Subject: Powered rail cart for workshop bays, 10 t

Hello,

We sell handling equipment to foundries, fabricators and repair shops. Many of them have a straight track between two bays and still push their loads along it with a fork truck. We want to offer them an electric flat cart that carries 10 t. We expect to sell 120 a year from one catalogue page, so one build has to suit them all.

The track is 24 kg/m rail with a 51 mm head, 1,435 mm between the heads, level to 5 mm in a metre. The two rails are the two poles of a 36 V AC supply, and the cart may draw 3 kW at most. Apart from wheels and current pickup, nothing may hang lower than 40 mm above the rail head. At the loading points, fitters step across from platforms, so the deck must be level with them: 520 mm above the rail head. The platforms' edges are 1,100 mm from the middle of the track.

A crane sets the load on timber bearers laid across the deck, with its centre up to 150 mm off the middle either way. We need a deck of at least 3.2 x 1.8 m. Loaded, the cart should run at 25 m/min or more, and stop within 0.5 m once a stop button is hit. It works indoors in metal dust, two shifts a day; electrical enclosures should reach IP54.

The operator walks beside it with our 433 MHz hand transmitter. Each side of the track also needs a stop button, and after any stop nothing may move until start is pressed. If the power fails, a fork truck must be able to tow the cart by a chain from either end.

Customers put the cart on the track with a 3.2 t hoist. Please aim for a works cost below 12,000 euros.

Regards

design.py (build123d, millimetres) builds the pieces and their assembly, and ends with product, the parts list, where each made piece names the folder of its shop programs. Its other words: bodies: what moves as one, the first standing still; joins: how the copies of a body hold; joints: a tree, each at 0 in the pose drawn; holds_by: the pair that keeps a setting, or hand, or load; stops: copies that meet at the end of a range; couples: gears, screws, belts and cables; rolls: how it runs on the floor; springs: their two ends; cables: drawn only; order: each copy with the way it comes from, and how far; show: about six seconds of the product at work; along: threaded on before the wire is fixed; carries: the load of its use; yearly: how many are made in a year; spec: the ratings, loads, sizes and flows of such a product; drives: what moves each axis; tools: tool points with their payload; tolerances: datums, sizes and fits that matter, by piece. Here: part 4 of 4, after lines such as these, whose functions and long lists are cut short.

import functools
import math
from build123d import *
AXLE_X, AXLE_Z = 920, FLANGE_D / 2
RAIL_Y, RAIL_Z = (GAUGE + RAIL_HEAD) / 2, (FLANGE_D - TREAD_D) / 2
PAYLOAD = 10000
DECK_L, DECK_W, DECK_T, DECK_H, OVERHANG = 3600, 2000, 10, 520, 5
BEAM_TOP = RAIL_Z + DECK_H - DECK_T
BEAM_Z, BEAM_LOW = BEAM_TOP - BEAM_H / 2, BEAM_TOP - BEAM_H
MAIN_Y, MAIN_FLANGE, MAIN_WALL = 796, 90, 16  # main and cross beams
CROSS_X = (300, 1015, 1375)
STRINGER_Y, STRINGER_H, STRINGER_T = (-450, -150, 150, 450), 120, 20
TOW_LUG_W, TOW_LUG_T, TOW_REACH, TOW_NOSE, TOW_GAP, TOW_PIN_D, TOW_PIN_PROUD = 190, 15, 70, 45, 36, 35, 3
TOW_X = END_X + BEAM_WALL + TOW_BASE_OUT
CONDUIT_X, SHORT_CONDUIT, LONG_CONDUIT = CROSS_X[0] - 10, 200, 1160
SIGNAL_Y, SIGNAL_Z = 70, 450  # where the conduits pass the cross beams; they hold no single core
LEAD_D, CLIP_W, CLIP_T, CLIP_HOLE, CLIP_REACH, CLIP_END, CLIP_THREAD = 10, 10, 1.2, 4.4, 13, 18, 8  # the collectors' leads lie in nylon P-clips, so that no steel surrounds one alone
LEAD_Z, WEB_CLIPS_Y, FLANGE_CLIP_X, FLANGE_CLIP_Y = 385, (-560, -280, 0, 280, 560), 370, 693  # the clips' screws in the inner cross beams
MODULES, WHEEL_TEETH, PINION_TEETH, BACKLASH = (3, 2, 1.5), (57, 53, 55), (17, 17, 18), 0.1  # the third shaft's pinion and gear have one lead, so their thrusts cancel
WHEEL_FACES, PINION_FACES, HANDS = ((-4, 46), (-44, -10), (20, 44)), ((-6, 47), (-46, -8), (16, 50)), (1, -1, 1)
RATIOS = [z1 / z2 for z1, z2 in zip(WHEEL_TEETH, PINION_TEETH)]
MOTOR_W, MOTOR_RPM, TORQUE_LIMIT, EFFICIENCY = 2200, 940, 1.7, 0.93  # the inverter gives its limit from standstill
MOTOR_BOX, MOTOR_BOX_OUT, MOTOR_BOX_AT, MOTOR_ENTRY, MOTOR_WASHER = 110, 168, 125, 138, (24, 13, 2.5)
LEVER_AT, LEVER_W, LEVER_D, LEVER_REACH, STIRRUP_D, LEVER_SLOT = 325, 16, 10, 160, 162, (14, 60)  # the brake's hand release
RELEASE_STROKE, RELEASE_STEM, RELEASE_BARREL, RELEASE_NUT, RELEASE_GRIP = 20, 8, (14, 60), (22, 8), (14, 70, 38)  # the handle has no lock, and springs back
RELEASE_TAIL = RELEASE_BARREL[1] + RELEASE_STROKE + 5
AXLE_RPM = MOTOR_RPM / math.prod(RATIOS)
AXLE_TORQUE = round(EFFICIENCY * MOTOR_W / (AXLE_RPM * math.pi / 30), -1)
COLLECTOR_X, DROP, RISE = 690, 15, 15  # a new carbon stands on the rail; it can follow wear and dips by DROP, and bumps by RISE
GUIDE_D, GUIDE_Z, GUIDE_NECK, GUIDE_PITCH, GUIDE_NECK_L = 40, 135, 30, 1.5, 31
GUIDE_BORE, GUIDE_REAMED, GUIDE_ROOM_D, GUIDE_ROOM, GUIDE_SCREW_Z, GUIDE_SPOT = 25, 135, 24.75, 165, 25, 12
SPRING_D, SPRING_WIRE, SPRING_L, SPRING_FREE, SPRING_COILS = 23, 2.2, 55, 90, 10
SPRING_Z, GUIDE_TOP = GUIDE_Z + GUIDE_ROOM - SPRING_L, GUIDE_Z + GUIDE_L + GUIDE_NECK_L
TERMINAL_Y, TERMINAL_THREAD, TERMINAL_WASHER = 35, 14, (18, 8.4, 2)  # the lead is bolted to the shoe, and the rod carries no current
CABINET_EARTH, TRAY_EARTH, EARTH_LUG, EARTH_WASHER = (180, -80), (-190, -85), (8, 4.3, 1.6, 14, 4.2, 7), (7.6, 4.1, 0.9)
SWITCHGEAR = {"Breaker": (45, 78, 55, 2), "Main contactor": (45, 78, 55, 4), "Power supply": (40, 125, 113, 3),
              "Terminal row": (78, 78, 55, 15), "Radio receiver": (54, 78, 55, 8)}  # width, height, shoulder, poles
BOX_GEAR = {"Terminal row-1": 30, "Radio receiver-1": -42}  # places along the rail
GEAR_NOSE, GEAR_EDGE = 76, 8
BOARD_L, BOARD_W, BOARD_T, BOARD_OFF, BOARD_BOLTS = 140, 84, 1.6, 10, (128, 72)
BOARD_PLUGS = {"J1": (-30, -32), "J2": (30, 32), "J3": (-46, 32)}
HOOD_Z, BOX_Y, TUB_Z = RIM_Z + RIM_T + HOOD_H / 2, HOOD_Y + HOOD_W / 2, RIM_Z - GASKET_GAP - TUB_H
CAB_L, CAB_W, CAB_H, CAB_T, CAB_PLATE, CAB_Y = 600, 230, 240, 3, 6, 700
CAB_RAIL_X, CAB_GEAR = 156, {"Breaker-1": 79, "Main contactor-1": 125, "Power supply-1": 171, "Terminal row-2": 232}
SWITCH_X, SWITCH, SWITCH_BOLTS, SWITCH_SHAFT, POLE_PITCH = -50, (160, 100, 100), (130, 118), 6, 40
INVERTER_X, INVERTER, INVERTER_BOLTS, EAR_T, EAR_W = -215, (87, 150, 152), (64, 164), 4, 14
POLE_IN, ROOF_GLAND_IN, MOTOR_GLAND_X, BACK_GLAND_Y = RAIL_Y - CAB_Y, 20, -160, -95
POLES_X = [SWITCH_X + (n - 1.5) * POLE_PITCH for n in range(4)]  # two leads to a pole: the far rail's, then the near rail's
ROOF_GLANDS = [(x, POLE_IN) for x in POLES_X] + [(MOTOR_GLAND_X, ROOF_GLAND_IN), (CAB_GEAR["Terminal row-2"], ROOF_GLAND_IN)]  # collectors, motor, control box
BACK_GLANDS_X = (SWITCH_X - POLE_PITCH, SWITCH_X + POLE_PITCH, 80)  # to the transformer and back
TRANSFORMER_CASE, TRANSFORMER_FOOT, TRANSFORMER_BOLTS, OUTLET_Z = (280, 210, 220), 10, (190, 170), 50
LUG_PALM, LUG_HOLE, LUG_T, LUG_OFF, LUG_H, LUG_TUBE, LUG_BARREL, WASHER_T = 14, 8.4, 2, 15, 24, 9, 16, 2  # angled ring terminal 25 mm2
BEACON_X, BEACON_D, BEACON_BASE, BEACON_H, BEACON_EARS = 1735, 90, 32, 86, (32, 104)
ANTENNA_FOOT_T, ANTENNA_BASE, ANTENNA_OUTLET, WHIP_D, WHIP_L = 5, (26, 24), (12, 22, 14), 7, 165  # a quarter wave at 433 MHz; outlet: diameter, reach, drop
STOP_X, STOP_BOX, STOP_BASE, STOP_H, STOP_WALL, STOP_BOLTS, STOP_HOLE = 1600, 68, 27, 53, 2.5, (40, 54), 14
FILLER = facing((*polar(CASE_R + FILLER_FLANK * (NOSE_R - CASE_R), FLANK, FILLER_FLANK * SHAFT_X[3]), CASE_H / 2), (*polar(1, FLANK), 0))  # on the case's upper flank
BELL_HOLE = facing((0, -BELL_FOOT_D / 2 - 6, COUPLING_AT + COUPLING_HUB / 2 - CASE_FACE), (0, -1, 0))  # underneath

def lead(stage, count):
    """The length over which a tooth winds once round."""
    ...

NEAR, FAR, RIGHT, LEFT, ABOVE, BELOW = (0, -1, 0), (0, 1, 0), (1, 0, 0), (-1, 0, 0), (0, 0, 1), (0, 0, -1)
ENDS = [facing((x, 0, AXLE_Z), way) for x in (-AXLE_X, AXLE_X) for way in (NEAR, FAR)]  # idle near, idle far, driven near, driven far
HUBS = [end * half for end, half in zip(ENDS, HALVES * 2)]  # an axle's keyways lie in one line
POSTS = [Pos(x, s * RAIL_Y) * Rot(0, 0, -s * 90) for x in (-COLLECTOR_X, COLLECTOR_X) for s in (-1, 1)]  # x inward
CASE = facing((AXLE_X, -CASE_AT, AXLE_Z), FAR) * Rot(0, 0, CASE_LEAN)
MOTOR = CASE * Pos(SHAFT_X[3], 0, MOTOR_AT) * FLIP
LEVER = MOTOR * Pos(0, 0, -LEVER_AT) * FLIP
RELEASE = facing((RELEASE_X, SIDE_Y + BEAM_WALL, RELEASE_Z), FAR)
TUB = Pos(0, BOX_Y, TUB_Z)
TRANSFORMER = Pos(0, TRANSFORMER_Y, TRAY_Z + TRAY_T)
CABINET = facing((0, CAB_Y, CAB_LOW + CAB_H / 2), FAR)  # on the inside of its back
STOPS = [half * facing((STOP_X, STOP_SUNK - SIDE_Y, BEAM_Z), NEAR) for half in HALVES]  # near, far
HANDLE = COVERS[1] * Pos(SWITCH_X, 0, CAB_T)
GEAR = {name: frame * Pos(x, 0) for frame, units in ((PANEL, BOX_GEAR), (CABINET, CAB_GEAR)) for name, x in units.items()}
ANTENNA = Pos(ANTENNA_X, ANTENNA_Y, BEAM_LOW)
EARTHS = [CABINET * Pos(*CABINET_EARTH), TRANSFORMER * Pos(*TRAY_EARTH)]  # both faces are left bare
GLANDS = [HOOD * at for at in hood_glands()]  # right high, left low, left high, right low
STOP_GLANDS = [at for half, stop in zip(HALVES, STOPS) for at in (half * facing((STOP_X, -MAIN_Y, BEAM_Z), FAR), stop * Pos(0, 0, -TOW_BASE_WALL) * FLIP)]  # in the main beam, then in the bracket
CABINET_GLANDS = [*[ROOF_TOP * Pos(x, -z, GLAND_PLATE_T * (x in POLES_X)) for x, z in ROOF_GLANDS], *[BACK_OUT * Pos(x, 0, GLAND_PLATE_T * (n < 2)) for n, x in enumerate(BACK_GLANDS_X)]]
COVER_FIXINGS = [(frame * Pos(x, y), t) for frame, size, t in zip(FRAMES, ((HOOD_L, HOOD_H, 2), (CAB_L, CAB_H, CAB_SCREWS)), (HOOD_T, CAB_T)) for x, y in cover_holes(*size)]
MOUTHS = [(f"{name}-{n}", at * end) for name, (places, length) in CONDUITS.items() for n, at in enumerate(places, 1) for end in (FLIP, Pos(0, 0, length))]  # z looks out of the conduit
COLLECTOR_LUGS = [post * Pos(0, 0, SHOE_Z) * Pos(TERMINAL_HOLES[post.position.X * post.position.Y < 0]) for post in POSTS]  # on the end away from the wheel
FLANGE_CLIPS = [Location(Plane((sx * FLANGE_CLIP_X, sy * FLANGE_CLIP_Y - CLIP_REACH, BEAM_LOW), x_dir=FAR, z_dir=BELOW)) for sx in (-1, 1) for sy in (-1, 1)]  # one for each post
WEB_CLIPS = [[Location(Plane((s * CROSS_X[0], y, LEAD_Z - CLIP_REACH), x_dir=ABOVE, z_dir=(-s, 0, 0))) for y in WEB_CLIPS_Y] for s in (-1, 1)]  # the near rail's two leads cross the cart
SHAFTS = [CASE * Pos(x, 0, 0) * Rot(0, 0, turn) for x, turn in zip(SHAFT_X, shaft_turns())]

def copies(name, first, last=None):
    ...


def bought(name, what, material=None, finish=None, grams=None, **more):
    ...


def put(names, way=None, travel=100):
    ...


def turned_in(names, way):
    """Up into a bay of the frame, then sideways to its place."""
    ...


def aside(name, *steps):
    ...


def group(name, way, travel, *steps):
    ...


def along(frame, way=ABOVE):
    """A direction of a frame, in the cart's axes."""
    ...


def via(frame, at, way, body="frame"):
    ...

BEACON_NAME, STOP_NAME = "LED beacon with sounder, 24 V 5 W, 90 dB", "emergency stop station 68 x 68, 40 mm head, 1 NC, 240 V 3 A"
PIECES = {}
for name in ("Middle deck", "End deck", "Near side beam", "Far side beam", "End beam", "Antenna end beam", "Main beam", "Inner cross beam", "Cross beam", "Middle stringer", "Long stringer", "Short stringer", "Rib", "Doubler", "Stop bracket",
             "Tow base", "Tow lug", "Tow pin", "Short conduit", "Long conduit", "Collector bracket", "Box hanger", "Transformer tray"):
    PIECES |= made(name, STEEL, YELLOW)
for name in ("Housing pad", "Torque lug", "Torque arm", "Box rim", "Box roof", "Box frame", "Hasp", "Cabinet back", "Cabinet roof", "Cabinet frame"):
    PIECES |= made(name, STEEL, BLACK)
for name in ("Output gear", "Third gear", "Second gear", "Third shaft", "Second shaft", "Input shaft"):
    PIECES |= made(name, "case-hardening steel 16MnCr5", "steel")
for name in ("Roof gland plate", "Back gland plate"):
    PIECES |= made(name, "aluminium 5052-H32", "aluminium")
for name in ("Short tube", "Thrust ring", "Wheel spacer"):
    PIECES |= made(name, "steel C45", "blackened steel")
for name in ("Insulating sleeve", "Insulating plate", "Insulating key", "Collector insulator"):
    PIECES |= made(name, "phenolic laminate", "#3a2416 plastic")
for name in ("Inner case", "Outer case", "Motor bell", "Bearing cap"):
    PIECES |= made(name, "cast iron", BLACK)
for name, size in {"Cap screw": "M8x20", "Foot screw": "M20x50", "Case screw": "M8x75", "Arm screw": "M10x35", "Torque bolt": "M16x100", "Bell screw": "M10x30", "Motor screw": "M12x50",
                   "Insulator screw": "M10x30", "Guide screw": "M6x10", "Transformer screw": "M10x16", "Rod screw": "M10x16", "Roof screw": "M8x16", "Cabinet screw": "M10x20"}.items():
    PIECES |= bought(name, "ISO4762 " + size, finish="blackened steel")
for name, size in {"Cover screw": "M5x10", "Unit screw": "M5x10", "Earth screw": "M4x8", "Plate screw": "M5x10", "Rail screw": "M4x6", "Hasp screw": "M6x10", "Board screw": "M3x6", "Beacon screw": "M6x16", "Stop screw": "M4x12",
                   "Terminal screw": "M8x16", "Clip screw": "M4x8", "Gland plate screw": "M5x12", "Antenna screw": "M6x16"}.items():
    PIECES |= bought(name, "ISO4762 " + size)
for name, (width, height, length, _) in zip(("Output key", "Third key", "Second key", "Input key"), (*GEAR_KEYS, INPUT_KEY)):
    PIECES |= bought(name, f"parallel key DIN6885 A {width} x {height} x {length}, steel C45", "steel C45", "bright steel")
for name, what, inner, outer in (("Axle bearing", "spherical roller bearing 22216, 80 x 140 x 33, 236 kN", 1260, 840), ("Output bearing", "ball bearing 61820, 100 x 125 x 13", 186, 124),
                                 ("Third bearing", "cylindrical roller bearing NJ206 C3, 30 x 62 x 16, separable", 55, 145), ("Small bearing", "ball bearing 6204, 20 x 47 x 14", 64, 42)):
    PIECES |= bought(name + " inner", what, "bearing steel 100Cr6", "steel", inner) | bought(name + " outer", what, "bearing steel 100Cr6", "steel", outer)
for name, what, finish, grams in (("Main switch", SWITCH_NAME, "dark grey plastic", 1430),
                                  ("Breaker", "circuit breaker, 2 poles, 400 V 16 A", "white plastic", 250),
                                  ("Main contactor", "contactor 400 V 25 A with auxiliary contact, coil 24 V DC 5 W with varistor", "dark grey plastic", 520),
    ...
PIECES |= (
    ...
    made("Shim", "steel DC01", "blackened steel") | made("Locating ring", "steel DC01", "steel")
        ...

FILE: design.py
    | bought("Conduit bush", "push-in end bush for 1 inch conduit", "PA6", "black plastic", 3) | bought("Insulator washer", "large or penny washer ISO7093 M10, 30 x 2.5, zinc steel", "zinc steel", "zinc steel")
    | bought("Stop base", STOP_NAME, "ABS", "grey plastic", 60) | bought("Stop lid", STOP_NAME, "ABS", "yellow plastic", 40) | bought("Stop button", STOP_NAME, "PA6", "red plastic", 28))

AXLES, END_BEAMS = ["Idle axle-1"] * 2 + ["Drive axle-1"] * 2, ["Antenna end beam-1", "End beam-1"]
SIDE_BEAMS = ["Near side beam-1", "Far side beam-1"]
CROSS_BEAMS = [[f"Inner cross beam-{h + 1}", *copies("Cross beam", 2 * h + 1, 2 * h + 2)] for h in (0, 1)]  # each half's, from the middle outward


def wheel_end(n):
    """What turns with the axle at wheel n."""
    return [f"Insulating plate-{n + 4}", f"Insulating key-{n + 4}", *copies("End washer", 3 * n - 2, 3 * n), *copies("End screw", 3 * n - 2, 3 * n),
            *[f"{name}-{n}" for name in ("Thrust ring", "Insulating plate", "Insulating sleeve", "Insulating key", "Wheel", "Wheel spacer", "Axle bearing inner", "End plate")]]


BODIES = {
    "frame": ["Middle deck-1"],
    "idle axle": ["Idle axle-1", *wheel_end(1), *wheel_end(2)],
    "drive axle": ["Drive axle-1", "Short tube-1", *wheel_end(3), *wheel_end(4), "Output gear-1", "Output key-1", *copies("Output bearing inner", 1, 2)],
    "third shaft": ["Third shaft-1", "Third gear-1", "Third key-1", *copies("Third bearing inner", 1, 2)],
    "second shaft": ["Second shaft-1", "Second gear-1", "Second key-1", *copies("Small bearing inner", 1, 2)],
    "rotor": ["Input shaft-1", "Input key-1", *copies("Small bearing inner", 3, 4), "Reducer hub-1", "Coupling spider-1", "Motor hub-1", *copies("Hub screw", 1, 2), "Motor rotor-1", "Brake disc-1", "Motor fan-1"],
    "main switch": ["Switch shaft-1", "Switch grip-1"],
    "release handle": ["Release handle-1"],
    "brake lever": ["Brake lever-1"],
    **{f"collector {n}": [*[f"{name}-{n}" for name in ("Collector rod", "Collector shoe", "Shoe pin", "Carbon block", "Stop washer", "Rod screw", "Ring terminal", "Terminal washer", "Terminal screw")],
                          *copies("Carbon screw", 2 * n - 1, 2 * n)] for n in range(1, 5)}}

# The frame is MAG-welded upside down on its deck, from the middle outward; the deck's seams are ground flush.
WELDS = [(name, other) for name in copies("Middle stringer", 1, 4) for other in ("Middle deck-1", *copies("Inner cross beam", 1, 2))]
for h in (0, 1):
    deck, main, end, crosses = f"End deck-{h + 1}", f"Main beam-{h + 1}", END_BEAMS[h], CROSS_BEAMS[h]
    bays = (copies("Long stringer", 4 * h + 1, 4 * h + 4), copies("Short stringer", 8 * h + 1, 8 * h + 4), copies("Short stringer", 8 * h + 5, 8 * h + 8))
    WELDS += [(deck, "Middle deck-1"), *[(beam, deck) for beam in (*crosses, end, "Main beam-1", "Main beam-2", *SIDE_BEAMS)], *[(beam, "Middle deck-1") for beam in (main, crosses[0], SIDE_BEAMS[h])]]
    WELDS += [(name, other) for bay, inner, outer in zip(bays, crosses, (*crosses[1:], end)) for name in bay for other in (deck, inner, outer)]
    WELDS += [(beam, main) for beam in CROSS_BEAMS[0] + CROSS_BEAMS[1]] + [(end, beam) for beam in ("Main beam-1", "Main beam-2", *SIDE_BEAMS)]
    WELDS += [(name, beam) for name in copies("Rib", 9 * h + 1, 9 * h + 9) for beam in (main, SIDE_BEAMS[h])] + [(name, SIDE_BEAMS[h]) for name in copies("Doubler", 2 * h + 1, 2 * h + 2)]
    WELDS += [(f"{name}-{h + n}", main) for n in (1, 3) for name in ("Housing pad", "Collector bracket")]
    WELDS += [(f"Tow base-{h + 1}", end), *[(lug, f"{name}-{h + 1}") for lug in copies("Tow lug", 2 * h + 1, 2 * h + 2) for name in ("Tow base", "Tow pin")]]
    WELDS += [(name, crosses[0]) for name in ("Box hanger-1", "Box hanger-2", "Transformer tray-1")] + [(f"Long conduit-{h + 1}", beam) for beam in crosses]
    WELDS += [(f"Torque lug-{h + 1}", "Inner cross beam-1"), (f"Hasp-{h + 1}", "Box rim-1")]
WELDS += [("Short conduit-1", "Inner cross beam-1"), ("Stop bracket-1", SIDE_BEAMS[0]), ("Stop bracket-2", SIDE_BEAMS[1]), ("Box hood-1", "Box rim-1"), ("Box roof-1", "Box hood-1")]
WELDS += [("Box frame-1", f"Box {name}-1") for name in ("hood", "rim", "roof")] + [("Cabinet roof-1", "Cabinet shell-1")]
WELDS += [(f"Cabinet {plate}-1", f"Cabinet {name}-1") for plate in ("back", "frame") for name in ("shell", "roof")]

PRESSES = [pair for n in range(1, 5) for pair in ((f"Insulating sleeve-{n}", AXLES[n - 1]), (f"Wheel-{n}", f"Insulating sleeve-{n}"), (f"Axle bearing inner-{n}", AXLES[n - 1]), (f"Axle seal-{n}", f"Bearing housing-{n}"),
                                                  (f"Shoe pin-{n}", f"Collector shoe-{n}"), (f"Plate standoff-{n}", "Box hood-1"), *[(name, f"Bearing housing-{n}") for name in copies("Foot dowel", 2 * n - 1, 2 * n)])]
PRESSES += [(f"Cover standoff-{n}", "Box frame-1" if n <= 4 else "Cabinet frame-1") for n in range(1, len(COVER_FIXINGS) + 1)]
PRESSES += [(name, "Box tub-1") for name in copies("Board standoff", 1, 6)]
PRESSES += [(f"Conduit bush-{n}", name) for n, (name, _) in enumerate(MOUTHS, 1)]  # they grip by barbed ribs, which are left out
PRESSES += [pair for n in (1, 2) for pair in ((f"Output bearing inner-{n}", "Output gear-1"), (f"Third bearing inner-{n}", "Third shaft-1"), (f"Small bearing inner-{n}", "Second shaft-1"),
                                             (f"Small bearing inner-{n + 2}", "Input shaft-1"), (f"Dowel-{n}", "Inner case-1"), (f"Dowel-{n + 2}", "Outer case-1"), (f"Hasp nut-{n}", "Box tub-1"))]
PRESSES += [("Third gear-1", "Third shaft-1"), ("Second gear-1", "Second shaft-1"),  # keys carry the torque
            ("Axle seal-5", "Inner case-1"), ("Axle seal-6", "Outer case-1"), ("Input seal-1", "Inner case-1"), ("Torque bush-1", "Torque arm-1"),
            ("Third bearing outer-1", "Inner case-1"), ("Third bearing outer-2", "Outer case-1")]
PRESSES += [("Reducer hub-1", "Input shaft-1"), ("Motor hub-1", "Motor rotor-1")]  # keyed transition fits
JOINS = [[*pair, "weld"] for pair in WELDS] + [[*pair, "press"] for pair in PRESSES] + [["Tub gasket-1", "Box rim-1", "glue"], ["Cover gasket-1", "Box cover-1", "glue"], ["Cabinet gasket-1", "Cabinet cover-1", "glue"]]
JOINS += [[name, "Box rail-1" if name in BOX_GEAR else "Cabinet rail-1", "snap"] for name in GEAR]  # their own spring clips
JOINS += [["Roof gland plate-1", "Cabinet roof-1", "glue"], ["Back gland plate-1", "Cabinet back-1", "glue"]]  # bedded on polyurethane sealant; their screws hold them
JOINS += [[name, "Cabinet cover-1", "snap"] for name in copies("Vent", 1, 2)]


def frame_steps():
    steps = [put("Middle deck-1"), put("End deck-1", RIGHT), put("End deck-2", LEFT), put(copies("Middle stringer", 1, 4), BELOW, 150)]
    for h, out in enumerate((RIGHT, LEFT)):
        steps += [put(CROSS_BEAMS[h][0], BELOW, 250), put(copies("Long stringer", 4 * h + 1, 4 * h + 4), out), put(CROSS_BEAMS[h][1], BELOW, 250), put(copies("Short stringer", 8 * h + 1, 8 * h + 4), out),
                  put(CROSS_BEAMS[h][2], BELOW, 250), put(copies("Short stringer", 8 * h + 5, 8 * h + 8), out)]
    steps += [put(copies("Box hanger", 1, 2), BELOW, 200), put("Short conduit-1", RIGHT, 120), put("Long conduit-1", RIGHT, 1200), put("Long conduit-2", LEFT, 1200)]
    for h, out in enumerate((NEAR, FAR)):
        steps += [put(f"Main beam-{h + 1}", BELOW, 250), put(copies("Rib", 9 * h + 1, 9 * h + 9), out, 200),
                  *group(f"side beam {h + 1}", out, 100, put(SIDE_BEAMS[h]), put(copies("Doubler", 2 * h + 1, 2 * h + 2) + [f"Stop bracket-{h + 1}"], (FAR, NEAR)[h], 30))]
    for h, out in enumerate((RIGHT, LEFT)):
        steps += group(f"end beam {h + 1}", out, 100, put(END_BEAMS[h]),
                       put(f"Tow base-{h + 1}", out), put(copies("Tow lug", 2 * h + 1, 2 * h + 2), out), put(f"Tow pin-{h + 1}", ABOVE))
    return steps + [put(copies("Collector bracket", 1, 4), BELOW), put(copies("Housing pad", 1, 4), BELOW), put(copies("Torque lug", 1, 2), BELOW), put("Transformer tray-1", BELOW)]


def wheel_steps(n):
    """Each end is built against its own shoulder, and is finished without the other."""
    out, side, rings = along(ENDS[n - 1]), along(ENDS[n - 1], RIGHT), copies("Locating ring", n, n + 1) * (n % 2)
    return [*[put(f"{name}-{n}", out, 220) for name in ("Thrust ring", "Insulating plate")], put(f"Insulating key-{n}", along(HUBS[n - 1], RIGHT), 40), put(f"Insulating key-{n + 4}", along(HUBS[n - 1], LEFT), 40),
            *group(f"wheel {n}", out, 200, put(f"Wheel-{n}"), put(f"Insulating sleeve-{n}", along(ENDS[n - 1], BELOW))),
            *[put(name, out, 200) for name in (f"Insulating plate-{n + 4}", f"Wheel spacer-{n}")],
            *group(f"housing {n}", out, 120, put(f"Bearing housing-{n}"), put(f"Axle seal-{n}", out), put(f"Grease nipple-{n}", side, 20), put(copies("Foot dowel", 2 * n - 1, 2 * n), ABOVE, 30)),
            *[put(name, out) for name in (*rings[:1], [f"Axle bearing inner-{n}", f"Axle bearing outer-{n}"], f"End plate-{n}", copies("End washer", 3 * n - 2, 3 * n), copies("End screw", 3 * n - 2, 3 * n),
                                          *rings[1:], f"Bearing cap-{n}")],
            put(copies("Cap screw", 6 * n - 5, 6 * n), out, 30), put(f"Shim-{n}", ABOVE, 30)]


def bearing(name, n, way, travel=100):
    return put([f"{name} bearing inner-{n}", f"{name} bearing outer-{n}"], way, travel)


def wound_in(name, stage, *steps):
    """The shaft that carries this stage's gear goes into mesh along the gear's helix."""
    return [aside(name, *steps), put("@" + name, NEAR, 140) | {"lead": HANDS[stage] * lead(stage, WHEEL_TEETH[stage]), "at": list(SHAFTS[stage].position)}]


def reducer_steps():
    """On the bench, in the inner half; the two fast shafts go in meshed. The bearings that go on last are warmed. The joint gets flange sealant, and oil goes in up to the glass."""
    key_way = [along(shaft, RIGHT) for shaft in SHAFTS]
    return [put("Inner case-1"), put(copies("Dowel", 1, 2), NEAR, 30), put("Third bearing outer-1", NEAR),
            *group("first stage", NEAR, 200, put("Input shaft-1"), bearing("Small", 3, FAR),
                   *group("second shaft", along(CASE, LEFT), 30, put("Second shaft-1"), put("Second key-1", key_way[2], 20), put("Second gear-1", FAR), bearing("Small", 1, FAR))),
            *group("output shaft", NEAR, 160, put("Output gear-1"), bearing("Output", 1, FAR)),
            *wound_in("third shaft", 1, put("Third shaft-1"), put("Third key-1", key_way[1], 20), put("Third gear-1", NEAR), put("Third bearing inner-1", FAR), put("Third bearing inner-2", NEAR)),
            bearing("Output", 2, NEAR), bearing("Small", 2, NEAR), bearing("Small", 4, NEAR),
            *group("outer case", NEAR, 120, put("Outer case-1"), put("Third bearing outer-2", FAR), put(copies("Dowel", 3, 4), NEAR, 30)), put(copies("Case screw", 1, 10), NEAR),
            put("Axle seal-6", NEAR, 30), put(["Axle seal-5", "Input seal-1", "Drain plug-1", "Sight glass-1"], FAR, 80), put("Breather-1", along(CASE * FILLER), 30),
            put("Input key-1", key_way[3], 20), put("Motor bell-1", FAR), put(copies("Bell screw", 1, 4), FAR, 150), put("Reducer hub-1", FAR, 150),
            put("Hub screw-1", key_way[3], 80), put("Bell plug-1", along(CASE * BELL_HOLE), 20), put("Coupling spider-1", FAR),
            *group("motor", FAR, 120, put([f"{name}-1" for name in ("Motor housing", "Motor rotor", "Brake coil", "Brake lever", "Brake plate", "Brake disc", "Motor fan", "Motor cowl")]),
                   put("Motor hub-1", NEAR), put("Hub screw-2", key_way[3], 30)),
            *[{"put": copies(name, 2 * h + 1, 2 * h + 2), "path": [[0, travel, 0], along(MOTOR, (0, 150 - 300 * h, 0))]} for name, travel in (("Motor screw", -55), ("Motor washer", 23), ("Motor nut", 21)) for h in (0, 1)],
            *group("torque arm", NEAR, 50, put("Torque arm-1"), put("Torque bush-1", NEAR, 50)), put(copies("Arm screw", 1, 4), NEAR, 50)]


def collector_steps(n):
    side = along(POSTS[n - 1], RIGHT)
    return [aside(f"collector {n}", put(f"Collector insulator-{n}"), put(f"Collector guide-{n}", BELOW, 50), put(f"Guide nut-{n}", ABOVE, 30),
                   *group(f"plunger {n}", BELOW, 270, put(f"Collector shoe-{n}"), put(f"Carbon block-{n}", BELOW, 30), put(copies("Carbon screw", 2 * n - 1, 2 * n), side, 20),
                          *[put(f"{name}-{n}", ABOVE, 30) for name in ("Ring terminal", "Terminal washer", "Terminal screw", "Collector rod")], put(f"Shoe pin-{n}", side, 40), put(f"Collector spring-{n}", ABOVE, 170)),
                   put(f"Guide screw-{n}", side, 20), *[put(name, ABOVE, 50) for name in (f"Stop washer-{n}", f"Rod screw-{n}")]),
            {"put": [f"@collector {n}"], "path": [[0, 0, -70], [-150 * POSTS[n - 1].position.X / COLLECTOR_X, 0, 0], [0, 0, -200]]},
            *[{"put": copies(name, 2 * n - 1, 2 * n), "path": [[0, 0, -40], [-45 * v for v in side], [0, 0, -280]]} for name in ("Insulator washer", "Insulator screw")]]


def clip_steps():
    """The clips are sprung over the leads, and screwed on with them; those on the webs come up beside the transformer's tray."""
    names, count = ("Lead clip", "Clip screw"), len(WEB_CLIPS_Y)
    return [*[put(copies(name, 1, 4), BELOW, 30) for name in names],
            *[{"put": copies(name, first, first + count - 1), "path": [[60 * s, 0, 0], [0, -100, 0], [0, 0, -400]]} for first, s in ((5, 1), (5 + count, -1)) for name in names]]


def earth_steps(n, way, travel):
    return [put(f"Earth {name}-{n}", way, travel) for name in ("lug", "washer", "screw")]


def box_steps():
    return [*group("control box", BELOW, 300, put("Box rim-1"), put(copies("Hasp", 1, 2), BELOW, 20), put("Box hood-1", ABOVE, 20), put("Box roof-1", ABOVE, 20),
                   *group("box frame", FAR, 20, put("Box frame-1"), put(copies("Cover standoff", 1, 4), NEAR, 20)), put(copies("Plate standoff", 1, 4), NEAR, 20),
                   put(["Cable gland-1", "Cable gland-4"], RIGHT, 20), put(copies("Cable gland", 2, 3), LEFT, 20), put(["Gland nut-1", "Gland nut-4"], LEFT, 50), put(copies("Gland nut", 2, 3), RIGHT, 50),
                   *group("panel", FAR, 220, put("Mounting plate-1"), put("Box rail-1", FAR, 20), put(copies("Rail screw", 1, 2), FAR, 20), put(list(BOX_GEAR), FAR, 30)),
                   put(copies("Plate screw", 1, 4), FAR, 20),
                   *group("cover", FAR, 40, put("Box cover-1"), put("Cover gasket-1", NEAR, 30)), put(copies("Cover screw", 1, 4), FAR, 20), put("Tub gasket-1", BELOW, 50),
                   *group("tub", BELOW, 60, put("Box tub-1"), put(copies("Board standoff", 1, 6), BELOW, 20), put("Hasp nut-1", FAR, 10), put("Hasp nut-2", NEAR, 10),
                          put("Control board-1", ABOVE, 60), put(copies("Board screw", 1, 6), ABOVE, 20)),
                   put("Hasp screw-1", NEAR, 20), put("Hasp screw-2", FAR, 20)),
            put(copies("Roof screw", 1, 4), BELOW, 350)]


def cabinet_steps():
    fixings, depth = (5, len(COVER_FIXINGS)), CAB_W + 30
    return [*group("cabinet", BELOW, 150, put("Cabinet shell-1"), put("Cabinet back-1", NEAR, 20), put("Cabinet roof-1", ABOVE, 20),
                   *group("cabinet frame", FAR, 20, put("Cabinet frame-1"), put(copies("Cover standoff", *fixings), NEAR, 20)),
                   put("Roof gland plate-1", ABOVE, 20), put(copies("Gland plate screw", 1, 4), ABOVE, 20), put("Back gland plate-1", NEAR, 20), put(copies("Gland plate screw", 5, 8), NEAR, 20),
                   put(copies("Cable gland", 9, 14), ABOVE, 20), put(copies("Cable gland", 15, 17), NEAR, 20), *earth_steps(1, FAR, depth),
                   *[put(names, FAR, depth) for names in (["Main switch-1", "Switch shaft-1"], ["Inverter-1", "Cabinet rail-1"], copies("Unit screw", 1, 8) + copies("Rail screw", 3, 4), list(CAB_GEAR))],
                   *group("cabinet cover", FAR, 40, put("Cabinet cover-1"), put("Cabinet gasket-1", NEAR, 30), put(copies("Vent", 1, 2), FAR, 30),
                          put(["Switch handle-1", "Switch grip-1"], FAR, 20), put("Handle nut-1", NEAR, 20)),
                   put(copies("Cover screw", *fixings), FAR, 20)),
            put(copies("Cabinet screw", 1, 4), BELOW, 280)]


ORDER = [*frame_steps(),
         *[turned_in([f"Conduit bush-{n}" for n, (_, at) in enumerate(MOUTHS, 1) if Vector(along(at)).dot(Vector(way)) > 0.5], way) for way in (RIGHT, LEFT)],
         turned_in(["Cable gland-5"], FAR), {"put": ["Cable gland-6"], "path": [[0, 12, 0], [-100, 0, 0], [0, -46, 0], [0, 0, -200]]},
         turned_in(["Cable gland-7"], NEAR), {"put": ["Cable gland-8"], "path": [[0, -12, 0], [100, 0, 0], [0, 46, 0], [0, 0, -200]]},
         *group("idle wheelset", BELOW, 200, put("Idle axle-1"), *wheel_steps(1), *wheel_steps(2)),
         *group("driven wheelset", BELOW, 200, put("Drive axle-1"), put("Output key-1", RIGHT, 20), *group("geared motor", NEAR, 950, *reducer_steps()),
                put("Short tube-1", NEAR, 250), *wheel_steps(3), *wheel_steps(4)),
         put(copies("Foot washer", 1, 16), BELOW, 60), put(copies("Foot screw", 1, 16), BELOW, 60),
         put(copies("Fork washer", 1, 2), BELOW, 60), put("Torque bolt-1", FAR, 110), put("Torque nut-1", NEAR, 30), put(["Release sleeve-1", "Release handle-1"], FAR, 120),
         *[step for n in range(1, 5) for step in collector_steps(n)], *clip_steps(),
         put("Transformer-1", FAR, 250), put(copies("Transformer screw", 1, 4), BELOW, 30), *earth_steps(2, ABOVE, 20), *box_steps(), *cabinet_steps(),
         *[put([f"Beacon base-{n}", f"Beacon lens-{n}"], BELOW) for n in (1, 2)], put(copies("Beacon screw", 1, 4), BELOW, 30), put("Antenna-1", BELOW, 30), put(copies("Antenna screw", 1, 2), BELOW, 30),
         *[put(names, way) for n, way in ((1, NEAR), (2, FAR)) for names in (f"Stop base-{n}", copies("Stop screw", 2 * n - 1, 2 * n), [f"Stop lid-{n}", f"Stop button-{n}"])]]


def cable(d, finish, *through):
    return {"d": d, "finish": finish, "through": list(through)}


def point(x, y, z, way):
    return ["frame", [x, y, z], list(way)]


def inside(x, y, z, way):
    """A point in the cabinet."""
    return via(CABINET, (x, y, z), way)


def in_clip(clip, way):
    return point(*(clip * Pos(0, 0, LEAD_D / 2 + CLIP_T)).position, way)


def pickup_lead(n):
    """From a shoe, in a bow that follows its stroke, under the inner cross beam and through the roof's gland plate to its rail's pole of the main switch."""
    s, near, pole = (-1 if n < 2 else 1), n % 2 == 0, (3, 1, 2, 0)[n]
    inward, x, bow = (-s, 0, 0), CABINET_GLANDS[pole].position.X, math.copysign(RAIL_Y - 53, POSTS[n].position.Y)
    under = in_clip(FLANGE_CLIPS[n], inward)
    _, y, z = under[1]
    across = [point(s * 250, y + 50, z + 15, (0, 0.9, 0.4)), *[in_clip(clip, FAR) for clip in WEB_CLIPS[s > 0]],
              point(s * 235, 620, LEAD_Z - 20, inward), point(x + s * 60, 625, LEAD_Z - 10, inward), point(x, RAIL_Y - 50, LEAD_Z + 30, FAR)]
    over = [point(s * 200, y + 5, z + 30, (-s * 0.7, 0.1, 0.7))] * (s < 0) + [point(x + s * 70, RAIL_Y, LEAD_Z + (70 if s < 0 else 50), inward)]
    return cable(LEAD_D, "black rubber", via(COLLECTOR_LUGS[n], (LUG_OFF, 0, LUG_H), ABOVE, f"collector {n + 1}"),
                 point(s * (COLLECTOR_X - TERMINAL_Y), bow, 230, ABOVE), point(s * 580, bow, 298, (-s, 0, 0.2)), under, point(s * CROSS_X[0], y, z, inward), *(across if near else over),
                 via(CABINET_GLANDS[pole], (0, 0, 30), BELOW), inside(POLES_X[pole], SWITCH[1] / 2, POLE_IN, (0, -1, 0)))


def transformer_lead(n, *ends):
    """From the transformer's gland, through the cabinet's back."""
    x = BACK_GLANDS_X[n]
    return cable(12 if n < 2 else 10, ("black rubber", "red rubber", "grey rubber")[n], via(TRANSFORMER, (-x, TRANSFORMER_CASE[1] / 2 + 22, OUTLET_Z), FAR),
                 via(CABINET_GLANDS[len(ROOF_GLANDS) + n], (0, 0, 30), BELOW), inside(x, BACK_GLAND_Y, 3, ABOVE), *ends)


def terminal(name, pole, row, way):
    """A screw terminal of a unit on a rail; row 1 is the upper one, way 1 leaves it and -1 arrives."""
    width, height, shoulder, poles = SWITCHGEAR[name[:-2]]
    return via(GEAR[name], ((pole - (poles + 1) / 2) * width / poles, row * (height / 2 - GEAR_EDGE), shoulder), (0, 0, way))


def inverter_terminal(pole, row, way):
    """Row 1 is the power row, row 3 that of the controls."""
    length, height, depth = INVERTER
    return inside(INVERTER_X + (pole - 3.5) * length / 6, row * GEAR_EDGE - height / 2, depth, (0, 0, way))


def wire(d, finish, start, end, rise=42):
    """A loop between two terminals, over the units' fronts."""
    a, b = Vector(start[1]), Vector(end[1])
    front, across = max(a.Y, b.Y), Vector(b.X - a.X, 0, b.Z - a.Z)
    raised = lambda at, way: [point(at.X, front, at.Z, way)] if at.Y < front - 1 else []
    return cable(d, finish, start, *raised(a, FAR), point((a.X + b.X) / 2, front + min(rise, 0.6 * across.length), (a.Z + b.Z) / 2, across.normalized()), *raised(b, NEAR), end)


def to_inverter(d, finish, start, end, y):
    """Across the cabinet, under the main switch's shaft."""
    return cable(d, finish, start, inside(40, y, 140, LEFT), inside(-160, y, INVERTER[2] + 40, LEFT), end)


def board_lead(plug, end):
    """From a plug on the board, up through the rim's window, to a unit; its bight lets the tub down by 200 to be unplugged."""
    x, y = BOARD_PLUGS[plug]
    return cable(6, "grey plastic", via(TUB, (x, y, BOARD_OFF + BOARD_T), ABOVE), point(x, BOX_Y + 75, HOOD_Z - 40, ABOVE), point(x, BOX_Y + 75, HOOD_Z + 70, ABOVE),
                 point(x, BOX_Y + 45, HOOD_Z + 100, NEAR), point(x, BOX_Y + 12, HOOD_Z + 65, BELOW), end)


def outgoing(gland, pole, *way):
    """From the lower side of the box's terminal row through a gland, then along the middle bay."""
    s, at = (-1 if gland else 1), GLANDS[gland].position
    return [terminal("Terminal row-1", pole, -1, 1), point(s * 95, at.Y, at.Z, (s, 0, 0)), point(at.X + s * 30, at.Y, at.Z, (s, 0, 0)), point(s * 215, at.Y + 55, at.Z, FAR), *way]


def end_cables(s):
    """To the beacon at one end, and on from there to the stop button."""
    out, y, z, entry = (s, 0, 0), s * SIGNAL_Y - 5 * (s > 0), BEAM_LOW - BEACON_BASE / 2, BEACON_X - BEACON_D / 2 - 10
    stop, toward, (beam, bracket) = STOPS[s < 0], (0, -s, 0), STOP_GLANDS[1 - s:3 - s]
    return [cable(8, "grey rubber", *outgoing(1 - s, 13 if s > 0 else 10, point(s * 215, -150, GLANDS[0].position.Z, FAR), point(s * 215, y - 50, SIGNAL_Z - 25, (0, 0.8, 0.6)) if s > 0 else point(s * 190, -95, 415, (-0.1, 0.5, 0.85)),
                                               point(s * CONDUIT_X, y, SIGNAL_Z, out), point(s * (CONDUIT_X + LONG_CONDUIT), y, SIGNAL_Z, out), point(s * (entry - 60), s * 10, z, out), point(s * entry, s * 10, z, out))),
            cable(7, "grey rubber", point(s * entry, -s * 10, z, (-s, 0, 0)), point(s * STOP_X, -s * 120, LEAD_Z - 20, toward), point(s * STOP_X, -s * (STRINGER_Y[3] + 30), LEAD_Z, toward),
                  via(beam, (0, 0, 40), BELOW), via(beam, (0, 0, -MAIN_WALL), BELOW), via(bracket, (0, 0, 28), BELOW), via(stop, (0, 0, STOP_H - 30), ABOVE))]

def antenna_cable():
    """From the receiver, beside the end cable through the long conduit, and under a stringer to the antenna."""
    at, y = GLANDS[3].position, SIGNAL_Y + 5
    return cable(7, "black plastic", terminal("Radio receiver-1", 1, -1, 1), point(105, at.Y, at.Z, RIGHT), point(at.X + 30, at.Y, at.Z, RIGHT), point(215, at.Y + 55, at.Z, FAR),
                 point(215, -60, at.Z + 10, FAR), point(225, y - 20, SIGNAL_Z - 45, (0.1, 0.6, 0.8)), point(CONDUIT_X, y, SIGNAL_Z, RIGHT), point(CONDUIT_X + LONG_CONDUIT, y, SIGNAL_Z, RIGHT),
                 point(1610, STRINGER_Y[2], LEAD_Z, (0.3, 0.9, -0.3)), via(ANTENNA, (-ANTENNA_OUTLET[1] - 20, 0, -ANTENNA_OUTLET[2]), RIGHT), via(ANTENNA, (-ANTENNA_OUTLET[1], 0, -ANTENNA_OUTLET[2]), RIGHT))


def earth_lug_end(n):
    return via(EARTHS[n], (EARTH_LUG[3], 0, EARTH_LUG[4] / 2), LEFT)


# Rails:    36 V AC, 55 A with the load on level track, 115 A at most: two collectors on each rail, 25 mm2 leads bolted to their shoes, the main switch with its 125 A fuse links,
#           35 mm2 leads, the transformer. These single cores lie in nylon clips and enter through aluminium gland plates; none runs in a steel tube or alone through a steel wall.
#           With the switch off, all behind it is dead. The ground unit that feeds the rails is left out.
# Supply:   400 V AC, 10 A: transformer, feed cable 3 x 2.5 mm2, breaker; behind it the power supply, and the main contactor with the inverter.
# Motor:    380 V, three phases, 5.6 A (9 A at the torque limit): inverter, screened motor cable 4 x 2.5 + 2 x 1.5 mm2. The inverter ramps, reverses and
#           guards the motor, and draws 2.6 kW at most, so a start takes no more from the rails than a run at rated power. There is no encoder.
# Earth:    one end of the 400 V winding, the earth cores and the cabinet's screw meet at the cabinet's earth terminal; the transformer's case has a wire to the frame.
#           A wire of 2.5 mm2 runs from that terminal to the inverter's earth terminal, which takes the motor cable's earth core and screen.
# Controls: 24 V DC, regulated, 2.4 A of 5 A: power supply, the cabinet's terminal row, control cable 8 x 1 mm2, the box's terminal row, board J1.
# Stops:    both buttons (J3, end cables 4 x 1 mm2) and the receiver's stop relay (J2), which opens with the transmitter's stop button or a lost signal, lie in series.
#           Behind them the receiver's start relay pulls the main contactor in, which then holds by its auxiliary contact and feeds the direction relays.
#           So any stop cuts the inverter and closes the brake, and nothing moves again until start is pressed.
# Brake:    24 V DC, 1.7 A: the inverter's brake relay, once the motor has torque, pulls in K1; J1, control cable, motor cable. A 43 V clamp lets it close in 0.06 s.
#           The handle in the far side beam opens it by a wire, so that a dead cart can be towed; it has no lock, and the brake closes as soon as the hand lets go.
# Radio:    433 MHz: the whip under the end beam, coaxial cable, the receiver in the box.
# Beacons:  24 V DC, 0.4 A: either direction relay, J3, end cables.
# A cable of several cores is drawn to one of its poles only
CABLES = [*[pickup_lead(n) for n in range(4)], *end_cables(1), *end_cables(-1),
          *[transformer_lead(n, inside(BACK_GLANDS_X[n], -SWITCH[1] / 2, POLE_IN + 5, (0, 1, 0))) for n in (0, 1)],
          transformer_lead(2, inside(BACK_GLANDS_X[2], BACK_GLAND_Y, 70, ABOVE), inside(74, -63, 105, (0, 1, 0)), terminal("Breaker-1", 1, -1, -1)),
          cable(9, "grey rubber", *outgoing(1, 4, point(-215, 0, GLANDS[1].position.Z, FAR), point(-232, 660, LEAD_Z + 15, FAR), via(CABINET_GLANDS[5], (0, 0, 30), BELOW), via(CABINET_GLANDS[5], (0, 0, -12), BELOW),
                                            inside(232, 70, 70, ABOVE), inside(232, 15, 125, (0, -1, 0)), terminal("Terminal row-2", 8, -1, -1))),
          cable(11, "black rubber", inverter_terminal(4, 1, 1), inside(-180, -35, 200, (0.65, 0.76, 0)), inside(MOTOR_GLAND_X + 5, 10, 140, BELOW), via(CABINET_GLANDS[4], (0, 0, -40), ABOVE), via(CABINET_GLANDS[4], (0, 0, 30), ABOVE),
                point(-MOTOR_GLAND_X, 665, LEAD_Z + 20, NEAR), point(180, 120, LEAD_Z + 10, NEAR), point(190, 10, SIGNAL_Z, NEAR), point(CONDUIT_X, -SIGNAL_Y, SIGNAL_Z, RIGHT), point(CONDUIT_X + SHORT_CONDUIT, -SIGNAL_Y, SIGNAL_Z, RIGHT),
                point(565, -30, 400, (0.3, 0.1, -0.95)), via(MOTOR, (MOTOR_ENTRY, 0, -MOTOR_BOX_AT - MOTOR_BOX / 2 - 22), ABOVE)),
          *[wire(3, finish, terminal(*start, 1), terminal(*end, -1)) for start, end, finish in (
              (("Breaker-1", 1, 1), ("Main contactor-1", 1, 1), "brown plastic"), (("Breaker-1", 2, 1), ("Main contactor-1", 2, 1), "blue plastic"),
              (("Breaker-1", 1, 1), ("Power supply-1", 1, 1), "brown plastic"), (("Breaker-1", 2, 1), ("Power supply-1", 2, 1), "blue plastic"),
              (("Power supply-1", 2, -1), ("Terminal row-2", 1, -1), "red plastic"), (("Power supply-1", 3, -1), ("Terminal row-2", 2, -1), "black plastic"),
              (("Power supply-1", 3, 1), ("Terminal row-2", 15, 1), "#9bc11f plastic"))],
          cable(3, "grey plastic", terminal("Terminal row-2", 4, 1, 1), inside(208, 58, 80, (0, 1, 0)), inside(175, 82, 80, LEFT), inside(142, 58, 80, (0, -1, 0)), terminal("Main contactor-1", 4, 1, -1)),
          *[to_inverter(3, finish, terminal("Main contactor-1", pole, -1, 1), inverter_terminal(pole, 1, -1), -60 - 6 * pole) for pole, finish in ((1, "brown plastic"), (2, "blue plastic"))],
          cable(3, "#9bc11f plastic", terminal("Terminal row-2", 13, -1, 1), inside(200, -80, 160, LEFT), inside(-170, -84, INVERTER[2] + 40, LEFT), inverter_terminal(3, 1, -1)),
          cable(5, "grey plastic", terminal("Terminal row-2", 5, -1, 1), inside(170, -40, 170, LEFT), inside(-170, -30, INVERTER[2] + 30, LEFT), inverter_terminal(3, 3, -1)),
          cable(3, "#9bc11f plastic", terminal("Breaker-1", 2, -1, 1), inside(125, -85, 85, RIGHT), inside(230, -70, 85, (0.6, 0.8, 0)), terminal("Terminal row-2", 14, -1, -1)),
          cable(3, "#9bc11f plastic", terminal("Terminal row-2", 15, -1, 1), inside(262, -60, 75, (0, -1, 0)), inside(250, -80, 35, (-0.4, 0, -0.9)), earth_lug_end(0)),
          cable(3, "#9bc11f plastic", via(TRANSFORMER, (-TRANSFORMER_CASE[0] / 2 - 8, TRAY_EARTH[1], OUTLET_Z), LEFT), via(TRANSFORMER, (-160, TRAY_EARTH[1], 25), BELOW), earth_lug_end(1)),
          antenna_cable(),
          *[board_lead(plug, terminal(*end, -1)) for plug, end in {"J1": ("Terminal row-1", 8, 1), "J2": ("Radio receiver-1", 4, 1), "J3": ("Terminal row-1", 13, 1)}.items()],
          cable(3, "steel", via(LEVER, (0, LEVER_REACH, 0), ABOVE, "brake lever"), via(RELEASE, (0, 0, -RELEASE_TAIL), ABOVE, "release handle"))]
LEVER_RATIO = math.degrees(1 / LEVER_REACH)  # degrees for each mm of wire

product = {
    "name": "Electric rail transfer cart, 10 t",
    "yearly": 120,
    "pieces": PIECES,
    "bodies": BODIES,
    "joins": JOINS,
    "tolerances": {"together": [["Outer case", "Torque arm"]]},
    "joints": [{"name": "idle axle", "type": "hinge", "on": "frame", "moves": "idle axle", "at": [-AXLE_X, 0, AXLE_Z], "axis": FAR},
               *[{"name": name, "type": "hinge", "on": "frame", "moves": name, "at": shaft.position, "axis": FAR} for name, shaft in zip(("drive axle", "third shaft", "second shaft", "rotor"), SHAFTS)],
               {"name": "main switch", "type": "hinge", "on": "frame", "moves": "main switch", "at": HANDLE.position, "axis": FAR, "range": [0, 90], "holds_by": ["Main switch-1", "Switch shaft-1"]},  # it snaps over between on and off
               {"name": "release handle", "type": "slide", "on": "frame", "moves": "release handle", "at": RELEASE.position, "axis": FAR, "range": [0, RELEASE_STROKE], "holds_by": "hand"},
               {"name": "brake lever", "type": "hinge", "on": "frame", "moves": "brake lever", "at": LEVER.position, "axis": along(LEVER, RIGHT)},  # the brake's springs draw it back
               *[{"name": f"collector {n}", "type": "slide", "on": "frame", "moves": f"collector {n}", "at": post.position + (0, 0, GUIDE_Z + GUIDE_SCREW_Z), "axis": ABOVE, "range": [-DROP, RISE]}
                 for n, post in enumerate(POSTS, 1)]],  # the rail, which is no part of the cart, holds each collector up against its spring
    "stops": [{"joint": f"collector {n}", "at": at, "between": [f"{a}-{n}", f"{b}-{n}"]} for n in range(1, 5) for at, a, b in ((-DROP, "Stop washer", "Collector guide"), (RISE, "Collector rod", "Guide screw"))]
             + [{"joint": "release handle", "at": at, "between": ["Release handle-1", "Release sleeve-1"]} for at in (0, RELEASE_STROKE)],
    "springs": [{"copy": f"Collector spring-{n}", "from": ["frame", post.position + (0, 0, SPRING_Z + SPRING_L)], "to": [f"collector {n}", post.position + (0, 0, SPRING_Z)]} for n, post in enumerate(POSTS, 1)],
    "couples": [{"follows": "third shaft", "drive": "drive axle", "ratio": -RATIOS[0], "between": ["Third shaft-1", "Output gear-1"]},
                {"follows": "second shaft", "drive": "third shaft", "ratio": -RATIOS[1], "between": ["Second shaft-1", "Third gear-1"]},
                {"follows": "rotor", "drive": "second shaft", "ratio": -RATIOS[2], "between": ["Input shaft-1", "Second gear-1"]},
                {"follows": "brake lever", "drive": "release handle", "ratio": LEVER_RATIO, "cable": True}],
    "drives": [{"joint": "drive axle", "by": ["Motor housing-1", "Motor rotor-1"], "rated": AXLE_TORQUE, "peak": round(TORQUE_LIMIT * AXLE_TORQUE, -1), "speed": round(6 * AXLE_RPM), "brake": True}],
    "rolls": {"along": RIGHT, "wheels": [["idle axle", "Wheel-1"], ["idle axle", "Wheel-2"], ["drive axle", "Wheel-3"], ["drive axle", "Wheel-4"]], "driven_by": "drive axle"},
    "tools": [{"on": "Middle deck-1", "at": [0, 0, BEAM_TOP + DECK_T], "payload_kg": PAYLOAD}],
    "carries": [{"on": ["Middle deck-1", "End deck-1", "End deck-2"], "newtons": 9.81 * PAYLOAD}],
    "cables": CABLES,
    "order": ORDER,
    "show": [{"move": {"drive axle": -450}, "seconds": 3}, {"move": {"drive axle": 0}, "seconds": 3}],
    "spec": {"size": [2 * (TOW_X + TOW_REACH + TOW_NOSE), None, RAIL_Z + DECK_H], "grams": 2800000, "volts": 36, "watts": 3000},
}
